Hand-over note: micro servo, after the customer visit

The customer builds aerobatic model aircraft and small robot arms. The plastic-cased servos they fit now crack at the mounts and run hot under steady load. They want a metal-cased digital RC servo of micro size, 10,000 a year.

**Fit.** The bay is 23 × 12 mm between two rails, with M2 screws on 28 × 7 mm. The rail at the output end is fitted last. Below it there is 6 mm beyond the bay for the lead's exit, and the lead then runs straight on. Overall length may be 36 mm, with 22 mm of depth below the rails' top and 13 mm above it. Their horns have a 25-tooth, 4.9 mm spline and an M2.5 screw. The lead needs a JR plug and at least 200 mm of length, and a tug on it must not reach the connections inside.

**Work, at 7.4 V.**
- Stall torque 0.84 N·m, which is 84 N on a 10 mm horn
- 0.21 N·m held continuously
- 750° a second
- 4.3 kg on the 10 mm horn, held for 4 seconds
- 90° of travel each way
- Free play at the horn under 1.5°
- No more than 16 W drawn

Supply is 4.8 to 8.4 V, and the command is the usual 1 to 2 ms pulse. Mass with lead: 22 g at most. It works in dry air up to 40 °C.

**Cost.** They'll pay about €38, so works cost should stay under €20.

**Our means.** We are a precision-mechanics shop with sheet-metal work, grinding, 3D printing, lathes, gear cutting and machining centres. Our finest hob is module 0.3 and our finest reamer 2 mm. Outside suppliers do castings, plastics, rubber, springs, drawn and sintered metal, heat treatment, plating and circuit boards.

---

**Two hundred to one in a 12 mm bay**

The bay sets the width. A case of 22.9 × 11.9 with 0.6 walls leaves 21.7 × 10.7 inside. The largest motor that fits upright is Ø10, and a coreless one of 10 × 15 gives 5.5 mN·m at 2.24 A and runs at 28,000 rpm. An iron-cored motor is cheaper, but at the horn the rotor's inertia counts by the ratio squared, about 42,000 times, and this servo lives by quick reversals.

A limit of 16 W at 7.4 V allows 2.16 A. I set 2.15 A, which leaves 5.3 mN·m. With 78% efficiency over the train, I need 0.84 / (0.0053 × 0.78) = 203:1. At 204:1 the unloaded speed is 28,000 / 204 = 137 rpm, or 820° a second, so 750 is within reach.

Three stages would need 5.9:1 each. At module 0.3 that makes a last wheel of 59 teeth and 17.7 mm, and even at module 0.2 it is 11.8 mm. Neither fits, so there are four stages: 10:44, 11:44, 11:44 and 10:29. Laid out in a row, their centres add up to 22.7 mm, more than the inside length before any wheel has a radius. I fold them onto two pins: the first and third gears on a centre pin, the second on a far pin almost above the motor.

The motor could lie flat, but its drive would then need a right-angle pair, running at up to 28,000 rpm. The bay has the depth, so the motor stands.

Folding costs room elsewhere. The far pin can't reach the deck, because the motor's pinion is there. A 3 mm tower on the deck carries the pin over the pinion, and the second wheel becomes a hat that covers the tower. The first and third wheels reach to 1.37 from the output's axis, so the shaft must narrow to a Ø2.5 neck beside them; the gap is 6.0 − 4.63 − 1.25 = 0.12.

**What stall does to small teeth**

The last mesh works at a radius of 4.46 on the output, so stall puts 0.84 / 0.00446 = 188 N on its teeth. Over a face of 1.7 at module 0.3 that is 370 MPa before the tooth's form is counted. I estimate 1,400 MPa in the notch of the root, so both gears are case-hardened 16MnCr5. Module 0.2 would raise that by half.

The third wheel sees about 0.3 N·m, or 67 N at 4.48 mm. At 1.2 thick I estimate 480 MPa across its roots, about where hard-drawn phosphor bronze yields. The first two wheels are lighter loaded, at 0.6 and 0.8.

Cost settles how the fine gears are made. All three wheels get one tooth form and are sliced from one drawn phosphor bronze rod. The first two steel pinions share a form too, and come from one metal injection moulded stick. That also avoids hobs finer than ours. The last pinion carries the most, so it is turned and hobbed from bar. Each steel pinion's teeth are turned down to a stub that is pressed into the wheel's plain bore and cuts its own keys.

The centre pin takes 265 N at stall. Treated as point loads between the bush mouths, this bends a Ø1.2 pin to about 1,800 MPa. Hardened bearing steel at 62 HRC bears that; a Ø1 pin would see 3,100. I estimate 470 MPa where the pin leaves its supports, which would crush 6061-T6, so it stands in two phosphor bronze bushes of Ø2.5. No reamer of ours suits these bores, so a round broach sizes them.

**The output shaft**

Spline, journal, gear and potentiometer stub are one piece, since no joint would fit in the neck. Torsion in the neck is 16 × 840 / (π × 2.5³) = 274 MPa. With bending from a 10 mm horn I estimate 610, and 820 in the R0.5 fillets. The spline ends at a bearing journal, where a hob can't run out, so the blank is metal injection moulded with spline and flat. The gear is then hobbed, and the part hardened, ground and nickel-plated.

It runs in a 5 × 8 × 2 bearing above and a 2 × 5 × 2.5 below, 8.15 apart. With 84 N at the spline's tip the upper one takes 84 × 13.05 / 8.15 = 135 N from the horn alone, and the gear's load can add to it. A larger one won't fit: only 0.75 parts its seat from the centre pin's bush, and a 9 mm outside would leave 0.25.

A magnetic encoder wouldn't wear, but it adds a magnet and a chip, and would sit 11.5 mm from the motor's own magnet. The cost aim decides for a potentiometer, with 220° of track for 180° of travel.

**A case that carries heat**

Holding 0.21 N·m takes 0.54 A, and 0.54² × 3.3 Ω is 0.96 W, about 1.2 W with current ripple. The motor is bonded into a bore of the case's middle, so the metal carries this away.

Zinc die casting is tempting at this volume, but I put the case at 7 g in aluminium, and zinc at two and a half times the density would bring the servo to about 30 g. Cast aluminium would still need every bearing and pin seat machined. So the case is milled from 6061-T6, and its middle is anodised.

A two-piece case would bury the potentiometer and the motor's tags in a closed pot. Three pieces leave the middle open on both sides: gears above, electronics below. Lips with 0.04 play locate the pieces. Four M1.2 × 20 screws run from the top through cover and middle, and enter the cup by 2.4, where they form their own threads.

The tabs belong to the cover, next to the load. A side load of 84 N acts 11.1 above the rails: 930 N·mm, or 67 N per screw over two tabs and 7 mm. At a 2.55 lever, on half a tab 1.2 thick, that is about 120 MPa, under the yield of 275. But the 0.6 wall behind has a quarter of the tab's strength, and the root has no fillet. Wall and fatigue must be worked out, and metal added, before the mounts count as safe.

**Board and lead**

The board rests on two ledges in the cup and hangs on the potentiometer's legs. Two short wires reach the motor; they need no slack, because the cup comes off empty. The board limits current to 2.15 A and falls back to 0.54 A after about 1 s of stall. The bought 230 mm lead passes through a silicone grommet, bonded to it and hooked behind the wall, so a tug ends at the case.

**Order of assembly**

Bush, lower bearing and pins go into the middle, then the motor from below. The first and second gears drop on. The third gear lies in the output's neck, so those two are meshed first and lowered together. The cover follows with its bush and bearing. Turned over, the servo takes the potentiometer at neutral, then grommet and board; the cup closes it. For service the two labels, which bridge the lower seam, are peeled off first. The same screws free all three pieces, so the case is held shut while they come out, and turned onto its cover before the cup is lifted. The bonded motor is not replaceable.

**Check against the brief**

- Bay: met in length, 22.9. Not shown in width: 11.98 over the labels leaves only 0.02 across, less than the lips' play of 0.04. The labels must be sunk or the case narrowed; the fit is to be tested. Screw holes on 28 × 7: met.
- Length: met, 32.3 over tab and grommet. The grommet stands out 4.8 of the 6 allowed.
- Depth and height: met, 19.4 below the rails' top and 11.1 above.
- Horn and plug: met, 25 teeth on 4.9, M2.5 and JR. Lead: met, 230 mm; the tug is to be tested.
- Mass: met by calculation, 19.2 g with lead.
- Stall torque, speed and 16 W: they add up on paper; to be tested. The torque has nothing in hand, and a warm winding draws less than 2.15 A: motor or ratio must gain, unless the customer, still to be asked, takes 0.84 as a cold figure.
- 0.21 N·m continuous at 40 °C: to be tested. I expect a rise of about 36 K; warm copper adds to it. A case at 76 °C or more burns fingers, so a guard or warning must be settled.
- 4.3 kg at 10 mm: half of stall. The current limit should allow about 5 s; to be tested.
- Travel: met, 180° on the track. Supply range and pulse: to be tested on the board.
- Free play: I estimate 1.1°, half of it from bores and journals; to be tested.
- Works cost: not costed; to be set against the €20 before release. The shared rod and stick and the potentiometer serve it.

Weak spots still open: stall on a 10 mm horn loads the bearings to nearly three times their static rating, and the 4.3 kg to nearly one and a half times. The last stage's flanks see about 3,000 MPa and will bed in. The third wheel is at its yield, and its keyed press joint needs a twist test. Rated torque is a quarter, but the brief asks for these loads too: stronger bearings, a wider last stage and a stronger third wheel must be worked out, or the customer asked how often they come. There is no hard stop, so an unpowered horn can be turned off the track, and the servo then creeps back; whether a robot arm may do so is a question for the customer. Only the grommet seals anything, which dry air permits.

design.py (build123d, millimetres) builds the pieces and their assembly, and ends with product, the parts list, where each made piece names the folder of its shop programs. Its other words: bodies: what moves as one, the first standing still; joins: how the copies of a body hold; joints: a tree, each at 0 in the pose drawn; couples: gears, screws, belts and cables; cables: drawn only; order: each copy with the way it comes from, and how far; show: about six seconds of the product at work; yearly: how many are made in a year; spec: the ratings, loads, sizes and flows of such a product; drives: what moves each axis; tools: tool points with their payload; tolerances: datums, sizes and fits that matter, by piece.

FILE: design.py
"""Micro digital servo: coreless motor, four spur stages (204:1) and a potentiometer in a milled aluminium case."""
from math import acos, cos, pi, radians, sin, tan
from typing import NamedTuple

from build123d import *


# ---- Case
LENGTH, WIDTH, CORNER_R = 22.9, 11.9, 1
CUP_H, MIDDLE_H, COVER_H = 7.7, 10.6, 7.7
DECK = CUP_H + MIDDLE_H  # the upper seam: middle, cover and gears are measured from it
WALL = 0.6
INSIDE_R = 1.3  # inside corners, for a 2.5 cutter
PILLAR_R = 1.2  # metal round each case screw
LIP_H, LIP_W, LIP_PLAY = 0.6, 0.4, 0.04
EDGE, BASE_EDGE = 0.25, 0.15  # bright chamfers outside
LEAD_IN, FINE_LEAD_IN, BREAK = 0.3, 0.15, 0.1  # mouths and ends: in the case; on pins, stubs and bushes; where the wall is thinnest
TAB_SPAN, TAB_T, TAB_Z, TAB_R = 32, 1.2, 1.1, 0.8
TAB_HOLE_D, TAB_HOLES_X, TAB_HOLES_Y = 2.5, 28, 7  # micro servo bay 23 x 12, M2 screws
TAB_SLOT_W, TAB_SLOT_DEPTH, TAB_SINK = 1.8, 2.9, 0.1
BOSS_D, BOSS_H, BOSS_HOLE_D = 9, 1.2, 5.2
NOTCH, NOTCH_DEPTH = 2.2, 0.7
ROOF = 6.2  # underside of the cover's top
FLOOR = 0.6
LEDGE_Z, LEDGE_W, LEDGE_X = 3, 0.5, 1  # two shelves in the cup carry the board
POCKET_X = 0.1  # the room under the potentiometer begins here
CHANNEL_W = 6.4  # the spigot is cut away where motor and grommet come close

# ---- Case screws: M1.2, through cover and middle; they form their own thread in the cup
SCREWS_X, SCREWS_Y = LENGTH - 2 * CORNER_R, WIDTH - 2 * CORNER_R
SCREW_D, SCREW_PITCH, SCREW_HOLE_D = 1.2, 0.25, 1.3
SCREW_L, SCREW_THREAD_L = 20, 5
HEAD_D, HEAD_H = 1.9, 0.7
PILOT_D, PILOT_L = 1.1, 3.4  # the forming size for M1.2 x 0.25
POT_SCREW_L = 3  # two short ones hold the potentiometer


# ---- Gear train: 20 degree involute teeth, greased
class Gear(NamedTuple):
    module: float
    teeth: int
    shift: float
    backlash: float
    pressure_angle: float = 20

    @property
    def pitch_d(self):
        return self.module * self.teeth

    @property
    def tip_d(self):
        return self.pitch_d + 2 * self.module * (1 + self.shift)

    @property
    def root_d(self):
        return self.tip_d - 4.5 * self.module


# The three wheels share one tooth form, and so do pinions A and B. All are shifted outward, for thick roots
# The output's teeth are cut thin, to leave backlash after the quench and the nickel
MOTOR_PINION, FIRST_CENTRES = Gear(0.2, 10, 0.3, 0.02), 5.5
PINION, WHEEL, PIN_CENTRES = Gear(0.2, 11, 0.36, 0.015), Gear(0.2, 44, 0.17, 0.005), 5.6
PINION_C, OUTPUT, LAST_CENTRES = Gear(0.3, 10, 0.35, 0.008), Gear(0.3, 29, 0.2, 0.03), 6

OUTPUT_X = 5.7
CENTRE_X = OUTPUT_X - LAST_CENTRES
FAR_X = CENTRE_X - PIN_CENTRES
MOTOR_X = CENTRE_X - FIRST_CENTRES

# The pins are pressed in below, down to the seat's floor or step, and slide into the cover. No reamer or hone is so fine, so a round broach sizes
# all their bores, those of the pinions before hardening, which moves them by about 0.001
CENTRE_PIN_D, CENTRE_PIN_L, FAR_PIN_D, FAR_PIN_L = 1.2, 8.5, 1, 5.5
PIN_TOP, PIN_MOUTH = 7.2, 0.2
PIN_PRESS, PIN_SLIDE, PIN_PLAY = 0.01, 0.01, 0.015  # in the deck, in the cover, and in the gears
END_PLAY, GEAR_FLOAT = 0.1, 0.15  # along the axis: of the output and over the pins' tips; of the gears on their pins
PIN_SEAT_TOP = PIN_TOP + END_PLAY
# The far pin's pilot holes run on past the broach, for its chips: blind in the cover, and right through the tower's roof
TOWER_PILOT_D, COVER_PILOT_D, CHIP_ROOM = 0.9, 0.95, 0.25
FAR_PIN_STEP, FAR_BORE_TOP = 1.7, PIN_SEAT_TOP - CHIP_ROOM  # where the broach ends, in the tower and in the cover
FAR_PIN_FOOT = FAR_PIN_STEP - FINE_LEAD_IN + (FAR_PIN_D - TOWER_PILOT_D) / 2  # its chamfer stops on the step
# Stall puts 265 N on the centre pin: 470 MPa at the mouth of its bronze bushes, which pass 190 MPa on to the aluminium
BUSH_D, BUSH_BOSS_W, BUSH_TOP = 2.5, 4, 0.45
DECK_BUSH_PRESS, COVER_BUSH_PRESS = 0.03, 0.015  # light in the cover, where the bearing's seat lies close by
BUSH_CLOSES = 0.01  # by about so much the press narrows the cover bush's bore
THRUST_D = 2.2  # a boss round the far pin, under the roof
TOWER_D, TOWER_H, TOWER_CLEAR = 5.4, 3, 0.15  # under wheel B, it carries the far pin over the motor pinion
PINION_ROOM_D, PINION_ROOM_TOP = 2.9, 1.4

# At stall the last stage has 1400 MPa in the notch of its roots, 0.6 of what case-hardened teeth bear once, and 3000 MPa on its flanks, which bed in.
# Wheel C has 480 MPa across its roots, notch apart, just under yield. Rated torque gives a quarter of the root stress and half the flank pressure.
WHEEL_A_T, WHEEL_B_T, WHEEL_C_T = 0.6, 0.8, 1.2
OUTPUT_FACE = 1.7
PASSING = GEAR_FLOAT + END_PLAY  # between gears that pass over each other
HAT_D, HAT_BORE_D, HAT_ROOF, HAT_FOOT_R = 7, 6, 1, 0.2
HUB_D = 3.8  # a low ring on wheel C, round the stub
PROUD = 0.1  # a pinion's ends are its ground thrust faces: the stub stands out of the wheel, and a plain collar out of the teeth
COLLAR_D = 1.7  # on all three pinions; wheel B's teeth pass beside that of pinion C
PINION_A_FACE, PINION_B_FACE, PINION_C_FACE, MOTOR_PINION_FACE = 1.1, 1.6, 2.05, 1
# A pinion's teeth are turned down to a stub; pressed into the wheel's round bore, they cut their own keys, as a straight knurl does
WHEEL_BORE_D, WHEEL_C_BORE_D, STUB_BITE = 2.3, 3.1, 0.08
WHEEL_A_Z = BUSH_TOP + PROUD
WHEEL_B_Z = WHEEL_A_Z + WHEEL_A_T + PASSING
PINION_A_Z = WHEEL_A_Z + WHEEL_A_T
PINION_B_Z = TOWER_H + PROUD + HAT_ROOF
HAT_H = PINION_B_Z - WHEEL_B_Z
WHEEL_C_Z = PINION_A_Z + PINION_A_FACE + 2 * PROUD + PINION_C_FACE
THRUST_TOP = WHEEL_C_Z + WHEEL_C_T + PROUD + GEAR_FLOAT
DECK_BUSH_L, COVER_BUSH_L = BUSH_TOP - PIN_TOP + CENTRE_PIN_L, PIN_SEAT_TOP - THRUST_TOP
MOTOR_PINION_Z = 0.1  # it is pressed on until the anvil meets the shaft's end; the room above takes the rotor's end play

# ---- Bearings (bore, outside, width) and the output gear, from its foot up
UPPER_BEARING, LOWER_BEARING = (5, 8, 2), (2, 5, 2.5)  # MR85ZZ-W2 and MR52ZZ
RING_T, SEAT_PRESS, JOURNAL_PLAY = 0.45, 0.01, 0.005  # outer rings sit in N7 seats on a shoulder; the shaft slides in the inner rings
JOURNAL_D, STUB_D = UPPER_BEARING[0] - JOURNAL_PLAY, LOWER_BEARING[0] - JOURNAL_PLAY
LOWER_BOSS_D, LOWER_BOSS_H = 6, 0.4
LOWER_BEARING_Z, UPPER_BEARING_Z = LOWER_BOSS_H - LOWER_BEARING[2], ROOF + END_PLAY
SHOULDER_W, RELIEF = 0.4, 0.1  # a seat's shoulder touches the outer ring only
POT_TOP, POT_FLAT = LOWER_BEARING_Z - 0.5, 0.6
STUB_END, FLAT_TOP, FLAT_AT = POT_TOP - 2.3, POT_TOP + END_PLAY, POT_FLAT + 0.02  # the potentiometer's rotor grips the flat
NECK_D, NECK_R = 2.5, 0.5  # stall on a 10 mm horn gives 610 MPa in the neck, and 820 in its case-hardened fillets
OUTPUT_Z = PINION_A_Z + PINION_A_FACE + PASSING
FLANGE_D, FLANGE_T = 5.6, 0.2
GROOVE_D, GROOVE_W = 4, 0.6
SPLINE_D, SPLINE_TEETH, SPLINE_DEPTH = 4.9, 25, 0.25  # micro servo spline, 25T x 4.9
SPLINE_Z, SPLINE_L = COVER_H + BOSS_H, 3.3
TIP = SPLINE_Z + SPLINE_L
HORN_SCREW_D, HORN_SCREW_PITCH, HORN_THREAD_L, HORN_DRILL_L, HORN_SINK_D = 2.5, 0.45, 4, 4.8, 3
HORN_R = 10

# ---- Motor, potentiometer and board
MOTOR_D, MOTOR_L, MOTOR_TOP, MOTOR_PLAY = 10, 15, -1.6, 0.1  # the play takes retaining compound
MOTOR_NOSE_D, MOTOR_NOSE_H, MOTOR_SHAFT_D, MOTOR_KNURL_D = 4, 0.6, 0.8, 0.88
NOSE_PLAY, REAMER_STOCK, REAMER_ROOM = 0.01, 0.2, 0.5  # the nose, which holds the shaft's bearing, centres the motor in a reamed seat
NOSE_SEAT_TOP = MOTOR_TOP + MOTOR_NOSE_H + END_PLAY
MOTOR_CAN_T, MOTOR_CAP_T, MAGNET_D, MAGNET_L, WINDING_T, AIR_GAP = 0.6, 2.5, 7, 10, 0.5, 0.2
MOTOR_TAG_Y, MOTOR_TAG_H = 3.3, 0.8
POT_D, POT_H, POT_PLAY = 8, 2.5, 0.02  # its round body is centred by the seat, and its back plate is screwed to the pocket's roof
POT_PLATE_L, POT_PLATE_W, POT_PLATE_T, POT_PLATE_X = 7.9, 9.2, 0.5, -5
POT_HOLES = [(-3.6, side * 3.6) for side in (-1, 1)]
POT_ROTOR_D, POT_ROTOR_H, POT_FLOAT, POT_LEG_D = 3.6, 2.6, 0.06, 0.4
POCKET_TOP = POT_TOP - POT_H
BOARD_T, BOARD_X, BOARD_PLAY = 0.8, -0.3, 0.15
POT_PADS = [(6.6 + step * 1.4, 4) for step in (-1, 0, 1)]
MOTOR_PADS = [(0.8, side * 3.9) for side in (-1, 1)]
LEAD_PADS = [(5.1, side * 1.6) for side in (-1, 0, 1)]
POT_PAD_HOLE, MOTOR_PAD_HOLE, LEAD_PAD_HOLE, LEG_TAIL = 0.6, 0.6, 0.75, 0.5
FILM_L, FILM_W, FILM_R, FILM_T = 20.6, 8.6, 2.5, 0.1

# ---- Lead, grommet and labels
WIRE_D, INNER_WIRE_D = 1.2, 0.6
RIBBON_GRIP = 0.1  # the grommet grips the lead and is bonded to it with silicone, so a pull ends at the case
GROMMET_NECK_W, GROMMET_NECK_H, GROMMET_SQUEEZE = 4.6, 2, 0.1
GROMMET_Z = CUP_H - GROMMET_NECK_H / 2
GROMMET_FLANGE = (6, 3.4, 1.2)  # wide, high, thick
GROMMET_ROOT, GROMMET_TIP, GROMMET_NOSE_L = (5.6, 2.7), (5, 2.2), 3.6
GROMMET_CATCH = (5.4, 4, 1.5)  # it hooks behind the cup's wall below and the middle's above
RECESS_L, RECESS_R, RECESS_H = 2.4, 0.8, 1.1  # in the middle, for the catch
PLUG_L, PLUG_W, PLUG_T, PLUG_PITCH = 14, 7.9, 2.6, 2.54  # JR servo plug
LABEL_W, LABEL_H, LABEL_R, LABEL_T, LABEL_Z = 10, 17, 0.6, 0.04, 9.4  # over both labels the case is 11.98 wide, for the 12 bay
LABELS_X = {-1: -5, 1: -3.4}  # front and back

ON_FLOOR = (Align.CENTER, Align.CENTER, Align.MIN)
HANGING = (Align.CENTER, Align.CENTER, Align.MAX)


def level(z):
    return Plane.XY.offset(z)


def edges_at(part, z):
    return part.edges().filter_by_position(Axis.Z, z - 0.001, z + 0.001).filter_by(Plane.XY)


def screw_places():
    return GridLocations(SCREWS_X, SCREWS_Y, 2, 2)


def tab_hole_places():
    return GridLocations(TAB_HOLES_X, TAB_HOLES_Y, 2, 2)


def case_outline():
    with BuildSketch() as outline:
        RectangleRounded(LENGTH, WIDTH, CORNER_R)
    return outline.sketch


def room_outline(inset=0, corner_r=None):
    """The inside of cover and cup, which swings round the four screw pillars; inset gives the lips and the board."""
    with BuildSketch() as room:
        Rectangle(LENGTH - 2 * (WALL + inset), WIDTH - 2 * (WALL + inset))
        with screw_places():
            Circle(PILLAR_R + inset, mode=Mode.SUBTRACT)
        fillet(room.vertices(), corner_r or INSIDE_R - inset)
    return room.sketch


def tab_outline():
    with BuildSketch() as tabs:
        RectangleRounded(TAB_SPAN, WIDTH, TAB_R)
        with GridLocations(TAB_SPAN, 0, 2, 1):
            SlotOverall(2 * TAB_SLOT_DEPTH, TAB_SLOT_W, mode=Mode.SUBTRACT)
    return tabs.sketch


def top_outline():
    """The cover's top, with a notch for each screw head."""
    with BuildSketch() as top:
        Rectangle(LENGTH, WIDTH)
        with GridLocations(LENGTH, WIDTH, 2, 2):
            RectangleRounded(2 * NOTCH, 2 * NOTCH, NOTCH - CORNER_R, mode=Mode.SUBTRACT)
    return top.sketch


def well_outline():
    """The cup's room below the board's ledges."""
    with BuildSketch() as well:
        add(room_outline())
        with GridLocations(0, WIDTH - 2 * WALL, 1, 2), Locations((LEDGE_X, 0)):
            Rectangle(LENGTH, 2 * LEDGE_W, align=(Align.MIN, Align.CENTER), mode=Mode.SUBTRACT)
        offset(amount=-INSIDE_R + 0.02)
        offset(amount=INSIDE_R - 0.02)
    return well.sketch


def pocket_outline():
    with BuildSketch() as pocket:
        add(room_outline(LIP_PLAY + LIP_W, INSIDE_R))
        split(bisect_by=Plane.YZ.offset(POCKET_X))
        fillet(pocket.vertices().group_by(Axis.X)[0], INSIDE_R)
    return pocket.sketch


def recess_outline():
    with BuildSketch() as recess:
        with Locations((LENGTH / 2 - WALL, 0)):
            RectangleRounded(RECESS_L, CHANNEL_W, RECESS_R, align=(Align.MAX, Align.CENTER))
    return recess.sketch


def boss_outline():
    """The lower bearing's boss, with an arm under wheel A that holds the centre pin's bush."""
    with BuildSketch() as boss:
        with Locations((OUTPUT_X, 0)):
            Circle(LOWER_BOSS_D / 2)
        with Locations((CENTRE_X + LAST_CENTRES / 2, 0)):
            SlotCenterToCenter(LAST_CENTRES, BUSH_BOSS_W)
        fillet(boss.vertices().filter_by_position(Axis.X, CENTRE_X + 1, OUTPUT_X - 1), 0.8)
    return boss.sketch


def tower_outline():
    """Round inside wheel B's hat, and hollowed toward wheel A."""
    with BuildSketch() as tower:
        with Locations((FAR_X, 0)):
            Circle(TOWER_D / 2)
        with Locations((CENTRE_X, 0)):
            Circle(WHEEL.tip_d / 2 + TOWER_CLEAR, mode=Mode.SUBTRACT)
        fillet(tower.vertices(), 0.3)
    return tower.sketch


def gear_outline(gear):
    """Involute teeth with round roots, one of them on +X; each flank is an arc through three points of the involute."""
    angle = radians(gear.pressure_angle)
    base_r, root_r, tip_r = gear.pitch_d / 2 * cos(angle), gear.root_d / 2, gear.tip_d / 2
    thickness = gear.module * (pi / 2 + 2 * gear.shift * tan(angle)) - gear.backlash
    fillet_r = root_r + gear.module / 4
    foot_r = max(base_r, fillet_r)

    def flank(r, side, tooth):
        roll = acos(min(base_r / r, 1))
        turn = side * (thickness / gear.pitch_d + tan(angle) - angle - tan(roll) + roll) + 2 * pi * tooth / gear.teeth
        return r * cos(turn), r * sin(turn)

    with BuildSketch() as outline:
        with BuildLine():
            for tooth in range(gear.teeth):
                for side in (-1, 1):
                    ThreePointArc(*[flank(r, side, tooth) for r in (foot_r, 0.55 * foot_r + 0.45 * tip_r, tip_r)])
                    if foot_r > fillet_r:
                        Line(flank(fillet_r, side, tooth), flank(foot_r, side, tooth))
                RadiusArc(flank(tip_r, -1, tooth), flank(tip_r, 1, tooth), -tip_r)
                ThreePointArc(flank(fillet_r, 1, tooth), flank(root_r, 0, tooth + 0.5), flank(fillet_r, -1, tooth + 1))
        make_face()
    return outline.sketch


def spline_outline():
    with BuildSketch() as outline:
        Circle(SPLINE_D / 2)
        with PolarLocations(SPLINE_D / 2 - SPLINE_DEPTH, SPLINE_TEETH):
            Trapezoid(0.6, SPLINE_DEPTH + 0.05, 50, rotation=90, align=(Align.CENTER, Align.MAX), mode=Mode.SUBTRACT)
    return outline.sketch


def d_outline():
    """The potentiometer's bore."""
    with BuildSketch() as outline:
        Circle(LOWER_BEARING[0] / 2)
        split(bisect_by=Plane.YZ.offset(POT_FLAT), keep=Keep.BOTTOM)
    return outline.sketch


def make_cover():
    with BuildPart() as cover:
        extrude(case_outline(), COVER_H - NOTCH_DEPTH)
        extrude(level(COVER_H) * top_outline(), -NOTCH_DEPTH)
        chamfer(edges_at(cover, COVER_H), EDGE)
        extrude(level(TAB_Z) * tab_outline(), TAB_T)
        with Locations((OUTPUT_X, 0, COVER_H)):
            Cylinder(BOSS_D / 2, BOSS_H, align=ON_FLOOR)
        chamfer(edges_at(cover, COVER_H + BOSS_H), EDGE)
        # Gear room, with a seat for the centre pin's bush, and a thrust boss and a bore for the far pin
        extrude(room_outline(), ROOF, mode=Mode.SUBTRACT)
        chamfer(cover.faces().sort_by(Axis.Z)[0].inner_wires()[0].edges(), LEAD_IN)
        with Locations((CENTRE_X, 0, ROOF)):
            Cylinder(BUSH_D / 2, PIN_SEAT_TOP - ROOF, align=ON_FLOOR, mode=Mode.SUBTRACT)
            Cone(BUSH_D / 2 + FINE_LEAD_IN, BUSH_D / 2, FINE_LEAD_IN, align=ON_FLOOR, mode=Mode.SUBTRACT)
        bore_r = (FAR_PIN_D + PIN_SLIDE) / 2
        with Locations((FAR_X, 0, THRUST_TOP)):
            Cylinder(THRUST_D / 2, ROOF - THRUST_TOP, align=ON_FLOOR)
            Cylinder(COVER_PILOT_D / 2, PIN_SEAT_TOP - THRUST_TOP, align=ON_FLOOR, mode=Mode.SUBTRACT)
            Cylinder(bore_r, FAR_BORE_TOP - THRUST_TOP, align=ON_FLOOR, mode=Mode.SUBTRACT)
            Cone(bore_r + PIN_MOUTH, bore_r, PIN_MOUTH, align=ON_FLOOR, mode=Mode.SUBTRACT)
        # Seat of the MR85 bearing
        _, seat_d, seat_h = UPPER_BEARING
        with Locations((OUTPUT_X, 0, ROOF)):
            Cylinder((seat_d - SEAT_PRESS) / 2, END_PLAY + seat_h, align=ON_FLOOR, mode=Mode.SUBTRACT)
            Cylinder(seat_d / 2 - SHOULDER_W, END_PLAY + seat_h + RELIEF, align=ON_FLOOR, mode=Mode.SUBTRACT)
            Cone(seat_d / 2 + LEAD_IN, seat_d / 2 - LEAD_IN, 2 * LEAD_IN, align=ON_FLOOR, mode=Mode.SUBTRACT)
            Hole(BOSS_HOLE_D / 2)
        with screw_places():
            Hole(SCREW_HOLE_D / 2)
        with Locations(level(TAB_Z + TAB_T)), tab_hole_places():
            Hole(TAB_HOLE_D / 2)
            Cone(TAB_HOLE_D / 2, TAB_HOLE_D / 2 + TAB_SINK, TAB_SINK, align=HANGING, mode=Mode.SUBTRACT)
    return cover.part


def make_middle():
    foot = -MIDDLE_H - LIP_H
    with BuildPart() as middle:
        extrude(case_outline(), -MIDDLE_H)
        with screw_places():
            CounterSinkHole(SCREW_HOLE_D / 2, SCREW_HOLE_D / 2 + BREAK, None, 90)
        # Deck: the lip that locates the cover, the boss of bearing and bush, and the tower
        extrude(room_outline(LIP_PLAY) - room_outline(LIP_PLAY + LIP_W), LIP_H)
        chamfer(middle.faces().sort_by(Axis.Z)[-1].outer_wire().edges(), BREAK)
        extrude(boss_outline(), LOWER_BOSS_H)
        extrude(tower_outline(), TOWER_H)
        with Locations((CENTRE_X, 0, LOWER_BOSS_H)):
            CounterSinkHole(BUSH_D / 2, BUSH_D / 2 + FINE_LEAD_IN, LOWER_BOSS_H - BUSH_TOP + DECK_BUSH_L, 90)
        with Locations((FAR_X, 0, TOWER_H)):
            CounterSinkHole((FAR_PIN_D - PIN_PRESS) / 2, FAR_PIN_D / 2 + BREAK, TOWER_H - FAR_PIN_STEP, 90)
            Hole(TOWER_PILOT_D / 2, TOWER_H - PINION_ROOM_TOP)
        # Seat of the MR52 bearing
        _, seat_d, seat_h = LOWER_BEARING
        with Locations((OUTPUT_X, 0, LOWER_BOSS_H)):
            CounterBoreHole(seat_d / 2 - SHOULDER_W, (seat_d - SEAT_PRESS) / 2, seat_h)
            Cone(seat_d / 2 - LEAD_IN, seat_d / 2 + LEAD_IN, 2 * LEAD_IN, align=HANGING, mode=Mode.SUBTRACT)
        # Spigot that locates the cup
        with BuildSketch(level(-MIDDLE_H)):
            add(room_outline(LIP_PLAY))
            Rectangle(LENGTH, CHANNEL_W, mode=Mode.SUBTRACT)
        extrude(amount=-LIP_H)
        # Motor bore, the seat of its nose, and the room of its pinion, which opens toward wheel A
        bore_r = (MOTOR_D + MOTOR_PLAY) / 2
        with Locations((MOTOR_X, 0, foot)):
            Cylinder(bore_r, MOTOR_TOP - foot, align=ON_FLOOR, mode=Mode.SUBTRACT)
            Cone(bore_r + BREAK, bore_r, BREAK, align=ON_FLOOR, mode=Mode.SUBTRACT)
            Cylinder((MOTOR_NOSE_D + NOSE_PLAY) / 2, NOSE_SEAT_TOP - foot, align=ON_FLOOR, mode=Mode.SUBTRACT)
            Cylinder((MOTOR_NOSE_D - REAMER_STOCK) / 2, NOSE_SEAT_TOP + REAMER_ROOM - foot, align=ON_FLOOR, mode=Mode.SUBTRACT)
            Cylinder(PINION_ROOM_D / 2, PINION_ROOM_TOP - foot, align=ON_FLOOR, mode=Mode.SUBTRACT)
        # Pocket, with the grommet's recess, the potentiometer's seat and the pilots of its screws
        extrude(level(foot) * pocket_outline(), POCKET_TOP - foot, mode=Mode.SUBTRACT)
        extrude(level(-MIDDLE_H) * recess_outline(), RECESS_H, mode=Mode.SUBTRACT)
        seat_r = (POT_D + POT_PLAY) / 2
        with Locations((OUTPUT_X, 0, POCKET_TOP)):
            Cylinder(seat_r, POT_H + END_PLAY, align=ON_FLOOR, mode=Mode.SUBTRACT)
            Cone(seat_r + FINE_LEAD_IN, seat_r, FINE_LEAD_IN, align=ON_FLOOR, mode=Mode.SUBTRACT)
            with Locations(*POT_HOLES):
                Cylinder(PILOT_D / 2, POT_SCREW_L, align=ON_FLOOR, mode=Mode.SUBTRACT)
    return middle.part


def make_cup():
    with BuildPart() as cup:
        extrude(case_outline(), CUP_H)
        chamfer(edges_at(cup, 0), BASE_EDGE)
        extrude(level(LEDGE_Z) * room_outline(), CUP_H, mode=Mode.SUBTRACT)
        chamfer(cup.faces().sort_by(Axis.Z)[-1].inner_wires()[0].edges(), LEAD_IN)
        extrude(level(FLOOR) * well_outline(), LEDGE_Z - FLOOR, mode=Mode.SUBTRACT)
        with Locations((LENGTH / 2, 0, CUP_H)):
            Box(4 * WALL, GROMMET_NECK_W, GROMMET_NECK_H, align=HANGING, mode=Mode.SUBTRACT)
        with Locations(level(CUP_H)), screw_places():
            CounterSinkHole(PILOT_D / 2, SCREW_HOLE_D / 2, PILOT_L, 90)
    return cup.part


def make_output_gear():
    stub_r, neck_r, journal_r, spline_r = STUB_D / 2, NECK_D / 2, JOURNAL_D / 2, SPLINE_D / 2
    gear_top, flange_z, groove_z = OUTPUT_Z + OUTPUT_FACE, ROOF - FLANGE_T, SPLINE_Z - GROOVE_W
    with BuildPart() as output:
        with BuildSketch(Plane.XZ) as shaft:
            Polygon((0, STUB_END), (stub_r - LEAD_IN, STUB_END), (stub_r, STUB_END + LEAD_IN), (stub_r, LOWER_BOSS_H), (neck_r, LOWER_BOSS_H),
                    (neck_r, OUTPUT_Z), (journal_r, OUTPUT_Z), (journal_r, gear_top), (neck_r, gear_top),
                    (neck_r, flange_z), (FLANGE_D / 2, flange_z), (FLANGE_D / 2, ROOF),
                    (journal_r, ROOF), (journal_r, groove_z - FINE_LEAD_IN), (journal_r - FINE_LEAD_IN, groove_z), (GROOVE_D / 2, groove_z),
                    (GROOVE_D / 2, TIP), (0, TIP), align=None)
            fillet([v for v in shaft.vertices() if abs(v.X - neck_r) < 0.001 and v.Y > LOWER_BOSS_H + 0.001], NECK_R)
        revolve()
        extrude(level(OUTPUT_Z) * gear_outline(OUTPUT), OUTPUT_FACE)
        extrude(level(SPLINE_Z) * spline_outline(), SPLINE_L)
        for z, way, size in ((TIP, -1, LEAD_IN), (SPLINE_Z, 1, FINE_LEAD_IN)):
            with BuildSketch(Plane.XZ):
                Polygon((spline_r - size, z), (journal_r, z), (journal_r, z + way * (size + journal_r - spline_r)), align=None)
            revolve(mode=Mode.SUBTRACT)
        with BuildSketch(Plane.XZ):
            Polygon((FLAT_AT - FINE_LEAD_IN, STUB_END), (STUB_D, STUB_END), (STUB_D, FLAT_TOP), (FLAT_AT, FLAT_TOP), (FLAT_AT, STUB_END + FINE_LEAD_IN), align=None)
        extrude(amount=stub_r, both=True, mode=Mode.SUBTRACT)
        # M2.5 for the horn screw
        with Locations((0, 0, TIP)):
            CounterSinkHole(HORN_SCREW_D / 2, HORN_SINK_D / 2, HORN_THREAD_L, 90)
            Hole((HORN_SCREW_D - HORN_SCREW_PITCH) / 2, HORN_DRILL_L)
    return output.part


def bore_mouth(part, z):
    return edges_at(part, z).filter_by(GeomType.CIRCLE).sort_by(SortBy.RADIUS)[0]


def pinion(gear, face, wheel_bore_d, wheel_t, pin_d, mouth_in_collar=False):
    """Teeth and collar above z = 0, and the stub below; it runs on a fixed pin."""
    stub_r, stub_l = (wheel_bore_d + STUB_BITE) / 2, wheel_t + PROUD
    with BuildPart() as part:
        extrude(level(face) * gear_outline(gear), -face - stub_l)
        with BuildSketch(Plane.XZ):
            Polygon((stub_r - FINE_LEAD_IN, -stub_l), (gear.tip_d, -stub_l), (gear.tip_d, 0), (stub_r, 0), (stub_r, FINE_LEAD_IN - stub_l), align=None)
        revolve(mode=Mode.SUBTRACT)
        Cylinder(COLLAR_D / 2, face + PROUD, align=ON_FLOOR)
        Hole((pin_d + PIN_PLAY) / 2)
        chamfer(bore_mouth(part, face + PROUD if mouth_in_collar else -stub_l), BREAK)
    return part.part


def make_pinion_a():
    return pinion(PINION, PINION_A_FACE, WHEEL_BORE_D, WHEEL_A_T, CENTRE_PIN_D)


def make_pinion_b():
    return pinion(PINION, PINION_B_FACE, WHEEL_BORE_D, HAT_ROOF, FAR_PIN_D)


def make_pinion_c():
    return pinion(PINION_C, PINION_C_FACE, WHEEL_C_BORE_D, WHEEL_C_T, CENTRE_PIN_D, mouth_in_collar=True)


def make_motor_pinion():
    with BuildPart() as part:
        extrude(gear_outline(MOTOR_PINION), MOTOR_PINION_FACE)
        Hole(MOTOR_SHAFT_D / 2)
        chamfer(bore_mouth(part, 0), FINE_LEAD_IN)
    return part.part


def make_wheel_a():
    with BuildPart() as wheel:
        extrude(gear_outline(WHEEL), WHEEL_A_T)
        Hole(WHEEL_BORE_D / 2)
        chamfer(bore_mouth(wheel, WHEEL_A_T), BREAK)
    return wheel.part


def make_wheel_b():
    with BuildPart() as wheel:
        extrude(gear_outline(WHEEL), WHEEL_B_T)
        Cylinder(HAT_D / 2, HAT_H, align=ON_FLOOR)
        chamfer(edges_at(wheel, HAT_H), FINE_LEAD_IN)
        fillet(wheel.faces().filter_by(Plane.XY).sort_by(Axis.Z)[1].inner_wires()[0].edges(), HAT_FOOT_R)
        Cylinder(HAT_BORE_D / 2, HAT_H - HAT_ROOF, align=ON_FLOOR, mode=Mode.SUBTRACT)
        Hole(WHEEL_BORE_D / 2)
        chamfer(bore_mouth(wheel, HAT_H), BREAK)
    return wheel.part


def make_wheel_c():
    """The ends of its teeth are chamfered, to pass the fillets of the output's neck."""
    tip_r = WHEEL.tip_d / 2
    with BuildPart() as wheel:
        extrude(gear_outline(WHEEL), WHEEL_C_T)
        for z, way in ((0, 1), (WHEEL_C_T, -1)):
            with BuildSketch(Plane.XZ):
                Polygon((tip_r - BREAK, z), (tip_r + BREAK, z), (tip_r + BREAK, z + way * 2 * BREAK), align=None)
            revolve(mode=Mode.SUBTRACT)
        Cylinder(HUB_D / 2, WHEEL_C_T + PROUD, align=ON_FLOOR)
        Hole(WHEEL_C_BORE_D / 2)
        chamfer(bore_mouth(wheel, 0), BREAK)
    return wheel.part


def bush(length, press, bore_d, mouth):
    """It hangs from its thrust face"""
    with BuildPart() as part:
        Cylinder((BUSH_D + press) / 2, length, align=HANGING)
        chamfer(edges_at(part, -length), FINE_LEAD_IN)
        CounterSinkHole(bore_d / 2, bore_d / 2 + mouth, length, 90)
    return part.part


def make_deck_bush():
    return bush(DECK_BUSH_L, DECK_BUSH_PRESS, CENTRE_PIN_D - PIN_PRESS, BREAK)


def make_cover_bush():
    return bush(COVER_BUSH_L, COVER_BUSH_PRESS, CENTRE_PIN_D + PIN_SLIDE + BUSH_CLOSES, PIN_MOUTH)


def board_outline():
    with BuildSketch() as outline:
        add(room_outline(BOARD_PLAY))
        split(bisect_by=Plane.YZ.offset(BOARD_X))
        fillet(outline.vertices().group_by(Axis.X)[0], 0.5)
    return outline.sketch


def make_board():
    with BuildPart() as board:
        extrude(board_outline(), BOARD_T)
        for pads, hole_d in ((POT_PADS, POT_PAD_HOLE), (MOTOR_PADS, MOTOR_PAD_HOLE), (LEAD_PADS, LEAD_PAD_HOLE)):
            with Locations(*pads):
                Hole(hole_d / 2)
    return board.part


def make_film():
    with BuildPart() as film:
        with BuildSketch():
            RectangleRounded(FILM_L, FILM_W, FILM_R)
        extrude(amount=FILM_T)
    return film.part


def make_label():
    with BuildPart() as label:
        with BuildSketch():
            RectangleRounded(LABEL_W, LABEL_H, LABEL_R)
        extrude(amount=LABEL_T)
    return label.part


def grommet_body():
    """Along X, from the case's end face."""
    flange_w, flange_h, flange_t = GROMMET_FLANGE
    catch_w, catch_h, catch_t = GROMMET_CATCH
    with BuildPart() as body:
        with BuildSketch(Plane.YZ):
            RectangleRounded(flange_w, flange_h, 0.4)
        extrude(amount=flange_t)
        fillet(body.faces().sort_by(Axis.X)[-1].edges(), 0.15)
        for x, size in ((flange_t, GROMMET_ROOT), (flange_t + GROMMET_NOSE_L, GROMMET_TIP)):
            with BuildSketch(Plane.YZ.offset(x)):
                RectangleRounded(*size, 0.3)
        loft()
        fillet(body.faces().sort_by(Axis.X)[-1].edges(), 0.2)
        with BuildSketch(Plane.YZ):
            Rectangle(GROMMET_NECK_W, GROMMET_NECK_H + 2 * GROMMET_SQUEEZE)
        extrude(amount=-WALL)
        with BuildSketch(Plane.YZ.offset(-WALL)):
            RectangleRounded(catch_w, catch_h, 0.3)
        extrude(amount=-catch_t)
    return body.part


def ribbon_outline():
    with BuildSketch() as outline:
        SlotCenterToCenter(2 * WIRE_D, WIRE_D - RIBBON_GRIP)
    return outline.sketch


def make_grommet():
    with BuildPart() as grommet:
        add(grommet_body())
        extrude(Plane.YZ * ribbon_outline(), LENGTH, both=True, mode=Mode.SUBTRACT)
    return grommet.part


# ---- Bought parts
def make_screw(length):
    with BuildPart() as screw:
        Cylinder(HEAD_D / 2, HEAD_H, align=ON_FLOOR)
        fillet(edges_at(screw, HEAD_H), 0.25)
        Cylinder(SCREW_D / 2, length, align=HANGING)
        chamfer(edges_at(screw, -length), FINE_LEAD_IN)
        for turn in (0, 90):  # PH00 cross recess
            with BuildSketch(Plane.XZ.rotated((0, 0, turn))):
                Polygon((-0.75, HEAD_H), (-0.25, 0.05), (0.25, 0.05), (0.75, HEAD_H), align=None)
            extrude(amount=0.16, both=True, mode=Mode.SUBTRACT)
        with Locations((0, 0, HEAD_H)):
            Cone(0.1, 0.45, 0.6, align=HANGING, mode=Mode.SUBTRACT)
    return screw.part


def make_pin(d, length):
    with BuildPart() as pin:
        Cylinder(d / 2, length, align=ON_FLOOR)
        chamfer(pin.edges().filter_by(GeomType.CIRCLE), FINE_LEAD_IN)
    return pin.part


def make_inner_ring(bearing):
    bore, _, width = bearing
    with BuildPart() as ring:
        Cylinder(bore / 2 + RING_T, width, align=ON_FLOOR)
        Hole(bore / 2)
    return ring.part


def make_outer_ring(bearing):
    """With the shields, which lie a little below its faces."""
    bore, outside, width = bearing
    with BuildPart() as ring:
        Cylinder(outside / 2, width, align=ON_FLOOR)
        chamfer(ring.edges().filter_by(GeomType.CIRCLE), 0.08)
        Hole(bore / 2 + RING_T + 0.05)
        with Locations((0, 0, 0), (0, 0, width)):
            Cylinder(outside / 2 - RING_T, 2 * RELIEF, mode=Mode.SUBTRACT)
    return ring.part


def make_motor():
    """Can, end cap with two tags, and the magnet that stands inside the winding."""
    with BuildPart() as motor:
        Cylinder(MOTOR_D / 2, MOTOR_L, align=HANGING)
        chamfer(motor.edges().filter_by(GeomType.CIRCLE), 0.3)
        Cylinder(MOTOR_NOSE_D / 2, MOTOR_NOSE_H, align=ON_FLOOR)
        chamfer(edges_at(motor, MOTOR_NOSE_H), BREAK)
        with Locations((0, 0, -MOTOR_CAN_T)):
            Cylinder(MOTOR_D / 2 - MOTOR_CAN_T, MOTOR_L - MOTOR_CAN_T - MOTOR_CAP_T, align=HANGING, mode=Mode.SUBTRACT)
            Cylinder(MAGNET_D / 2, MAGNET_L, align=HANGING)
        with Locations((0, 0, MOTOR_NOSE_H)):
            Hole(MOTOR_SHAFT_D / 2 + 0.02, MOTOR_L)
        with Locations(level(-MOTOR_L)), GridLocations(0, 2 * MOTOR_TAG_Y, 1, 2):
            Box(1.2, 0.3, MOTOR_TAG_H, align=HANGING)
    return motor.part


def make_motor_rotor():
    """The hollow winding on its shaft, which is knurled for the pinion."""
    inside_r, hub_top = MAGNET_D / 2 + AIR_GAP, -MOTOR_CAN_T - MAGNET_L - AIR_GAP
    shaft_top = MOTOR_PINION_Z + MOTOR_PINION_FACE - MOTOR_TOP
    with BuildPart() as rotor:
        with Locations((0, 0, hub_top)):
            Cylinder(inside_r + WINDING_T, 2 * (MAGNET_L - AIR_GAP))
            Cylinder(inside_r, MAGNET_L, align=ON_FLOOR, mode=Mode.SUBTRACT)
        split(bisect_by=level(hub_top - 2 * WINDING_T))
        with Locations((0, 0, shaft_top)):
            Cylinder(MOTOR_SHAFT_D / 2, shaft_top + MOTOR_L - MOTOR_NOSE_H, align=HANGING)
            Cylinder(MOTOR_KNURL_D / 2, MOTOR_PINION_FACE, align=HANGING)
        chamfer(edges_at(rotor, shaft_top), 0.08)
    return rotor.part


def make_pot():
    """A round body on a back plate, with three long legs that carry the board."""
    back = -POT_H - POT_PLATE_T
    with BuildPart() as pot:
        Cylinder(POT_D / 2, -back, align=HANGING)
        chamfer(edges_at(pot, 0), LEAD_IN)
        with BuildSketch(level(back)):
            with Locations((POT_PLATE_X, 0)):
                RectangleRounded(POT_PLATE_L, POT_PLATE_W, 1, align=(Align.MIN, Align.CENTER))
            with Locations(*POT_HOLES):
                Circle(SCREW_HOLE_D / 2, mode=Mode.SUBTRACT)
        extrude(amount=POT_PLATE_T)
        Hole(POT_ROTOR_D / 2 + POT_FLOAT, POT_ROTOR_H)
        with Locations((-OUTPUT_X, 0, back)), Locations(*POT_PADS):
            Cylinder(POT_LEG_D / 2, DECK + POT_TOP + back - LEDGE_Z + LEG_TAIL, align=HANGING)
    return pot.part


def make_pot_rotor():
    with BuildPart() as rotor:
        with BuildSketch():
            Circle(POT_ROTOR_D / 2)
            add(d_outline(), mode=Mode.SUBTRACT)
        extrude(amount=-POT_ROTOR_H)
        chamfer(rotor.faces().sort_by(Axis.Z)[-1].inner_wires()[0].edges(), LEAD_IN)
    return rotor.part


def make_plug():
    """Along X from the wire end; two bevelled edges are its key."""
    with BuildPart() as plug:
        Box(PLUG_L, PLUG_W, PLUG_T, align=(Align.MIN, Align.CENTER, Align.CENTER))
        chamfer(plug.edges().filter_by(Axis.X).group_by(Axis.Z)[0], 0.6)
        with GridLocations(0, PLUG_PITCH, 1, 3):
            with Locations((PLUG_L, 0)):
                Box(10, 0.9, 0.9, mode=Mode.SUBTRACT)
            with Locations((PLUG_L / 2, 0, PLUG_T / 2)):
                Box(3, 1.5, 0.8, mode=Mode.SUBTRACT)
            Box(4, 1.8, 1.8, mode=Mode.SUBTRACT)
    return plug.part


# ---- Teeth in mesh: each gear's turn about its axis, worked back from the output
def meshed(gear, mate, mate_turn, toward):
    """The turn of gear, whose mate lies in the direction toward (0 or 180) and stands at mate_turn."""
    return toward + 180 / gear.teeth - (mate_turn - toward - 180) * mate.teeth / gear.teeth


TURN_C = meshed(PINION_C, OUTPUT, 0, 0)
TURN_B = meshed(PINION, WHEEL, TURN_C, 0)
TURN_A = meshed(PINION, WHEEL, TURN_B, 180)
TURN_MOTOR = meshed(MOTOR_PINION, WHEEL, TURN_A, 0)


def on_deck(x, z=0, turn=0):
    return Location((x, 0, DECK + z), (0, 0, turn))


COIL_X, COIL_R, COIL_QUARTERS, COIL_TOP, COIL_FOOT = 54, 10.5, 11, 8.7, PLUG_T / 2
PLUG_AT = (COIL_X - COIL_R, -PLUG_L / 2, PLUG_T / 2)
LEAD_CREST = (26, 8.2)  # x and z; the ribbon leans a little there


def wire(d, colour, way):
    return {"d": d, "finish": colour + " plastic", "through": [["case", at, along] for at, along in way]}


def lead_wire(side, colour):
    y, (crest_x, crest_z) = side * WIRE_D, LEAD_CREST
    way = [((*LEAD_PADS[side + 1], LEDGE_Z + BOARD_T), (0.5, 0, 1)),
           ((LENGTH / 2 - WALL - GROMMET_CATCH[2], y, GROMMET_Z), (1, 0, 0)),
           ((LENGTH / 2 + GROMMET_FLANGE[2] + GROMMET_NOSE_L, y, GROMMET_Z), (1, 0, 0)),
           ((crest_x, y, crest_z + side * 0.3), (1, 0, 0.1))]
    for step in range(COIL_QUARTERS):
        turn, z = step * pi / 2, COIL_TOP + (COIL_FOOT - COIL_TOP) * step / (COIL_QUARTERS - 1)
        way.append(((COIL_X + (COIL_R + y) * sin(turn), (COIL_R + y) * cos(turn) - COIL_R, z), (cos(turn), -sin(turn), 0)))
    way.append(((PLUG_AT[0] - side * PLUG_PITCH, PLUG_AT[1] + 2, PLUG_AT[2]), (0, 1, 0)))
    return wire(WIRE_D, colour, way)


# Motor and board both hang on the middle, and the cup comes off empty, so the two wires between them are short and need no slack
def motor_wire(side, colour):
    (pad_x, pad_y), z = MOTOR_PADS[side > 0], DECK + MOTOR_TOP - MOTOR_L - MOTOR_TAG_H + 0.2
    return wire(INNER_WIRE_D, colour, [
        ((MOTOR_X + 0.6, side * MOTOR_TAG_Y, z), (1, 0, 0)), ((pad_x - LEDGE_Z + z, pad_y, z), (1, 0, 0)), ((pad_x, pad_y, LEDGE_Z), (0, 0, 1))])

if __name__ == "__main__":
    screw, pot_screw, label = make_screw(SCREW_L), make_screw(POT_SCREW_L), make_label()
    assembly = Compound(children=[
        make_cup(),  # Cup-1
        on_deck(0) * make_middle(),  # Middle-1
        on_deck(0) * make_cover(),  # Cover-1
        *[Pos(0, 0, DECK + COVER_H - NOTCH_DEPTH) * place * Rot(0, 0, 20) * screw for place in screw_places()],  # Case screw
        on_deck(OUTPUT_X) * make_output_gear(),  # Output gear-1
        on_deck(OUTPUT_X, UPPER_BEARING_Z) * make_outer_ring(UPPER_BEARING),  # Upper bearing outer ring-1
        on_deck(OUTPUT_X, UPPER_BEARING_Z) * make_inner_ring(UPPER_BEARING),  # Upper bearing inner ring-1
        on_deck(OUTPUT_X, LOWER_BEARING_Z) * make_outer_ring(LOWER_BEARING),  # Lower bearing outer ring-1
        on_deck(OUTPUT_X, LOWER_BEARING_Z) * make_inner_ring(LOWER_BEARING),  # Lower bearing inner ring-1
        on_deck(CENTRE_X, BUSH_TOP) * make_deck_bush(),  # Deck bush-1
        on_deck(CENTRE_X, THRUST_TOP) * Rot(180, 0, 0) * make_cover_bush(),  # Cover bush-1
        on_deck(CENTRE_X, PIN_TOP - CENTRE_PIN_L) * make_pin(CENTRE_PIN_D, CENTRE_PIN_L),  # Centre pin-1
        on_deck(FAR_X, FAR_PIN_FOOT) * make_pin(FAR_PIN_D, FAR_PIN_L),  # Far pin-1
        on_deck(CENTRE_X, WHEEL_C_Z, TURN_C) * make_wheel_c(),  # Wheel C-1
        on_deck(CENTRE_X, WHEEL_C_Z, TURN_C) * Rot(180, 0, 0) * make_pinion_c(),  # Pinion C-1
        on_deck(FAR_X, WHEEL_B_Z, TURN_B) * make_wheel_b(),  # Wheel B-1
        on_deck(FAR_X, PINION_B_Z, TURN_B) * make_pinion_b(),  # Pinion B-1
        on_deck(CENTRE_X, WHEEL_A_Z, TURN_A) * make_wheel_a(),  # Wheel A-1
        on_deck(CENTRE_X, PINION_A_Z, TURN_A) * make_pinion_a(),  # Pinion A-1
        on_deck(MOTOR_X, MOTOR_PINION_Z, TURN_MOTOR) * make_motor_pinion(),  # Motor pinion-1
        on_deck(MOTOR_X, MOTOR_TOP) * make_motor(),  # Motor-1
        on_deck(MOTOR_X, MOTOR_TOP) * make_motor_rotor(),  # Motor rotor-1
        on_deck(OUTPUT_X, POT_TOP) * make_pot(),  # Potentiometer-1
        on_deck(OUTPUT_X, POT_TOP) * make_pot_rotor(),  # Potentiometer rotor-1
        *[on_deck(OUTPUT_X, POCKET_TOP - POT_PLATE_T) * Pos(*hole) * Rot(180, 0, 0) * pot_screw for hole in POT_HOLES],  # Potentiometer screw
        Pos(0, 0, LEDGE_Z) * make_board(),  # Control board-1
        Pos(0, 0, FLOOR) * make_film(),  # Insulating film-1
        Pos(LENGTH / 2, 0, GROMMET_Z) * make_grommet(),  # Grommet-1
        *[Pos(x, side * WIDTH / 2, LABEL_Z) * Rot(-90 * side, 0, 0) * label for side, x in LABELS_X.items()],  # Label
        Pos(*PLUG_AT) * Rot(0, 0, 90) * make_plug(),  # Plug-1
    ])

UP, DOWN = [0, 0, 1], [0, 0, -1]
MOTOR = "coreless DC motor 1015, 7.4 V, 28000 rpm, stall 5.5 mN m at 2.24 A, knurled shaft"
POT = "servo potentiometer 5 kOhm, 8 mm, 220 degrees of track, no end stops, D bore 2 mm set to mid-travel, 10 mm solder legs"
MR85, MR52 = "shielded ball bearing MR85ZZ-W2 5x8x2", "shielded ball bearing MR52ZZ 2x5x2.5"


def made(folder, material, finish, **more):
    return {"folder": folder, "material": material, "finish": finish, **more}


def forming_screw(length, thread_l):
    return {"bought": f"thread-forming pan head screw M1.2x{length}, cross recess PH00, nickel-plated", "material": "steel", "finish": "nickel",
            "threads": [{"male": True, "d": SCREW_D, "pitch": -SCREW_PITCH, "from": [0, 0, thread_l - length], "to": [0, 0, -length]}]}


def spindle(name, body, x, **more):
    return {"name": name, "type": "hinge", "on": "case", "moves": body, "at": [x, 0, DECK], "axis": UP, **more}


def stage(fast, slow, pinion_copy, wheel_copy, small, large):
    return {"follows": fast, "drive": slow, "ratio": -large.teeth / small.teeth, "between": [pinion_copy, wheel_copy]}


product = {
    "name": "Micro digital servo in an aluminium case",
    "yearly": 10000,
    "pieces": {
        "Cup": made("cup", "aluminium 6061-T6", "aluminium"),
        "Middle": made("middle", "aluminium 6061-T6", "#1fa85c anodised aluminium"),
        "Cover": made("cover", "aluminium 6061-T6", "aluminium"),
        "Output gear": made("output_gear", "case-hardening steel 16MnCr5", "nickel"),
        "Wheel A": made("wheel_a", "phosphor bronze", "brass"),
        "Wheel B": made("wheel_b", "phosphor bronze", "brass"),
        "Wheel C": made("wheel_c", "phosphor bronze", "brass"),
        "Pinion A": made("pinion_a", "case-hardening steel 16MnCr5", "steel"),
        "Pinion B": made("pinion_b", "case-hardening steel 16MnCr5", "steel"),
        "Pinion C": made("pinion_c", "case-hardening steel 16MnCr5", "steel"),
        "Deck bush": made("deck_bush", "phosphor bronze", "bronze"),
        "Cover bush": made("cover_bush", "phosphor bronze", "bronze"),
        "Motor pinion": made("motor_pinion", "brass C360", "brass"),
        "Control board": made("control_board", "FR4", "green"),
        "Insulating film": made("insulating_film", "PET", "clear"),
        "Grommet": made("grommet", "silicone", "black rubber"),
        "Label": made("label", "PET", "#16181d plastic"),
        "Case screw": forming_screw(SCREW_L, SCREW_THREAD_L),
        "Potentiometer screw": forming_screw(POT_SCREW_L, POT_SCREW_L),
        "Centre pin": {"bought": "dowel pin 1.2x8.5 h4, hardened and ground, 62 HRC", "material": "bearing steel 100Cr6", "finish": "steel", "grams": 0.07},
        "Far pin": {"bought": "dowel pin 1x5.5 h4, hardened and ground, 62 HRC", "material": "bearing steel 100Cr6", "finish": "steel", "grams": 0.03},
        "Upper bearing outer ring": {"bought": MR85, "material": "steel", "finish": "steel", "grams": 0.2},
        "Upper bearing inner ring": {"bought": MR85, "material": "steel", "finish": "steel", "grams": 0.1},
        "Lower bearing outer ring": {"bought": MR52, "material": "steel", "finish": "steel", "grams": 0.14},
        "Lower bearing inner ring": {"bought": MR52, "material": "steel", "finish": "steel", "grams": 0.05},
        "Motor": {"bought": MOTOR, "material": "steel", "finish": "nickel", "grams": 4.4},
        "Motor rotor": {"bought": MOTOR, "material": "copper", "finish": "copper", "grams": 0.6},
        "Potentiometer": {"bought": POT, "material": "PBT-GF30", "finish": "black plastic", "grams": 0.3},
        "Potentiometer rotor": {"bought": POT, "material": "acetal (POM)", "finish": "white plastic", "grams": 0.03},
        "Plug": {"bought": "servo lead 230 mm with JR connector, DC supply 4.8 to 8.4 V 3 A and pulse input", "material": "PA6", "finish": "black plastic", "grams": 0.4},
    },
    # The cover's bush and its seat are held close, for the light press
    "tolerances": {
        "Cover": {"features": [{"at": [CENTRE_X, 0, (ROOF + PIN_SEAT_TOP) / 2], "d": BUSH_D, "size": "H7"}]},
        "Cover bush": {"features": [{"at": [(BUSH_D + COVER_BUSH_PRESS) / 2, 0, -COVER_BUSH_L / 2], "size": "h6"}]},
    },
    "bodies": {
        "case": ["Cup-1"],
        "output shaft": ["Output gear-1", "Upper bearing inner ring-1", "Lower bearing inner ring-1", "Potentiometer rotor-1"],
        "third gear": ["Wheel C-1", "Pinion C-1"],
        "second gear": ["Wheel B-1", "Pinion B-1"],
        "first gear": ["Wheel A-1", "Pinion A-1"],
        "rotor": ["Motor rotor-1", "Motor pinion-1"],
    },
    "joins": [
        ["Pinion A-1", "Wheel A-1", "press"], ["Pinion B-1", "Wheel B-1", "press"], ["Pinion C-1", "Wheel C-1", "press"],
        ["Motor rotor-1", "Motor pinion-1", "press"], ["Motor-1", "Middle-1", "glue"],
        ["Lower bearing outer ring-1", "Middle-1", "press"], ["Upper bearing outer ring-1", "Cover-1", "press"],
        ["Deck bush-1", "Middle-1", "press"], ["Cover bush-1", "Cover-1", "press"],
        ["Centre pin-1", "Deck bush-1", "press"], ["Far pin-1", "Middle-1", "press"],
        # All solder is SAC305 (tin, 3% silver, 0.5% copper): paste under the board's parts, cored wire at the legs and wires
        ["Potentiometer-1", "Control board-1", "solder"], ["Insulating film-1", "Cup-1", "glue"],
        ["Label-1", "Middle-1", "glue"], ["Label-1", "Cup-1", "glue"], ["Label-2", "Middle-1", "glue"], ["Label-2", "Cup-1", "glue"],
    ],
    "joints": [
        spindle("output", "output shaft", OUTPUT_X, range=[-90, 90]),
        spindle("gear C", "third gear", CENTRE_X),
        spindle("gear B", "second gear", FAR_X),
        spindle("gear A", "first gear", CENTRE_X),
        spindle("motor", "rotor", MOTOR_X),
    ],
    "couples": [
        stage("gear C", "output", "Pinion C-1", "Output gear-1", PINION_C, OUTPUT),
        stage("gear B", "gear C", "Pinion B-1", "Wheel C-1", PINION, WHEEL),
        stage("gear A", "gear B", "Pinion A-1", "Wheel B-1", PINION, WHEEL),
        stage("motor", "gear A", "Motor pinion-1", "Wheel A-1", MOTOR_PINION, WHEEL),
    ],
    # At 7.4 V, after bridge, shunt and lead: 5.3 mN m x 204 x 0.78 = 0.84 N m at stall; 28000 rpm / 204 is 820 degrees a second, a little less with friction.
    # Rated is the quarter of stall that is borne for long: with the ripple at 48 kHz, 1.2 W in the winding, which the case sheds at 36 K.
    "drives": [{"joint": "output", "by": ["Motor-1", "Motor rotor-1"], "rated": 0.21, "peak": 0.84, "speed": 750, "brake": False}],
    # The tool point is the hole of a 10 mm horn, which the user fits. There the payload takes half of stall, the usual working load of a servo; it is not held for long.
    "tools": [{"on": "Output gear-1", "at": [OUTPUT_X + HORN_R, 0, DECK + TIP], "payload_kg": 4.3}],
    # Supply rail: 4.8 to 8.4 V from the receiver, 2.15 A at most, by the red and brown wires to J1; the yellow wire brings the pulse.
    # Logic rail: 3.3 V, 10 mA, from the regulator U2 to the controller U1, the current amplifier U3 and the potentiometer.
    # Motor: two wires from the pads M1, driven by the MOSFET bridge Q1 to Q4 (5 A), each on a line of its own, so that it can freewheel and brake.
    # U1 reads the motor's current on the shunt R8, through the amplifier U3, at 0.75 V an ampere. It holds that to 2.15 A, the stall current at 7.4 V, on a full pack and in reversals too,
    # and falls back to the rated 0.54 A once the winding has taken 16 J above its rating: after 1 s of stall, or 5 s of the payload.
    # Potentiometer: its three legs are soldered in RV1, its wiper on U1's converter. Off its track the wiper reads 0 V, and U1 creeps back at low current.
    # Neutral and end points are set in U1's memory. There is no holding brake, hard stop or stop button: pulling the plug frees the output.
    "cables": [
        lead_wire(-1, "#f2c414"), lead_wire(0, "#d8232f"), lead_wire(1, "#5a3a30"),
        motor_wire(-1, "red"), motor_wire(1, "blue"),
    ],
    "order": [
        {"put": ["Middle-1"]},
        {"put": ["Deck bush-1"], "from": UP, "travel": 6},
        {"put": ["Lower bearing outer ring-1", "Lower bearing inner ring-1"], "from": UP, "travel": 6},
        {"put": ["Centre pin-1", "Far pin-1"], "from": UP, "travel": 6},
        {"group": "motor", "steps": [{"put": ["Motor-1", "Motor rotor-1"]}, {"put": ["Motor pinion-1"], "from": UP, "travel": 4}]},
        {"put": ["@motor"], "from": DOWN, "travel": 16},
        {"group": "gear A", "steps": [{"put": ["Wheel A-1"]}, {"put": ["Pinion A-1"], "from": UP, "travel": 3}]},
        {"put": ["@gear A"], "from": UP, "travel": 8},
        {"group": "gear B", "steps": [{"put": ["Wheel B-1"]}, {"put": ["Pinion B-1"], "from": UP, "travel": 3}]},
        {"put": ["@gear B"], "from": UP, "travel": 8},
        {"group": "gear C", "steps": [{"put": ["Wheel C-1"]}, {"put": ["Pinion C-1"], "from": DOWN, "travel": 3}]},
        # Wheel C lies in the output's neck, so the two are meshed first and lowered together
        {"group": "last stage", "steps": [{"put": ["Output gear-1"]}, {"put": ["@gear C"], "from": [-1, 0, 0], "travel": 6}]},
        {"put": ["@last stage"], "from": UP, "travel": 14},
        {"group": "cover", "steps": [
            {"put": ["Cover-1"]},
            {"put": ["Cover bush-1"], "from": DOWN, "travel": 10},
            {"put": ["Upper bearing outer ring-1", "Upper bearing inner ring-1"], "from": DOWN, "travel": 10}]},
        {"put": ["@cover"], "from": UP, "travel": 14},
        # Turned over onto the cover: the stub's flat is in sight, and is set to neutral for the potentiometer
        {"put": ["Potentiometer-1", "Potentiometer rotor-1"], "from": DOWN, "travel": 12},
        {"put": ["Potentiometer screw-1", "Potentiometer screw-2"], "from": DOWN, "travel": 12},
        # The board comes with the lead soldered on. Legs and motor wires are soldered on its open underside, and the empty cup goes over it last
        {"put": ["Grommet-1"], "from": DOWN, "travel": 6},
        {"put": ["Control board-1"], "from": DOWN, "travel": 6},
        {"put": ["Plug-1"], "from": UP, "travel": 6},
        {"group": "cup", "steps": [{"put": ["Cup-1"]}, {"put": ["Insulating film-1"], "from": UP, "travel": 10}]},
        {"put": ["@cup"], "from": DOWN, "travel": 10},
        {"put": [f"Case screw-{n}" for n in (1, 2, 3, 4)], "from": UP, "travel": 22},
        {"put": ["Label-1"], "from": [0, -1, 0], "travel": 5},
        {"put": ["Label-2"], "from": [0, 1, 0], "travel": 5},
    ],
    "show": [
        {"move": {"output": 90}, "seconds": 1.2}, {"move": {"output": -90}, "seconds": 2},
        {"move": {"output": 45}, "seconds": 1.2}, {"move": {"output": -45}, "seconds": 0.9}, {"move": {"output": 0}, "seconds": 0.7},
    ],
    "spec": {"size": [None, None, DECK + TIP], "grams": 19.2, "volts": 7.4, "watts": 16,
             "loads": [{"joint": "output", "newton_metres": 0.84}, {"on": "Output gear-1", "newtons": 84, "way": [0, 1, 0], "at": [OUTPUT_X, 0, DECK + TIP]}]},
}
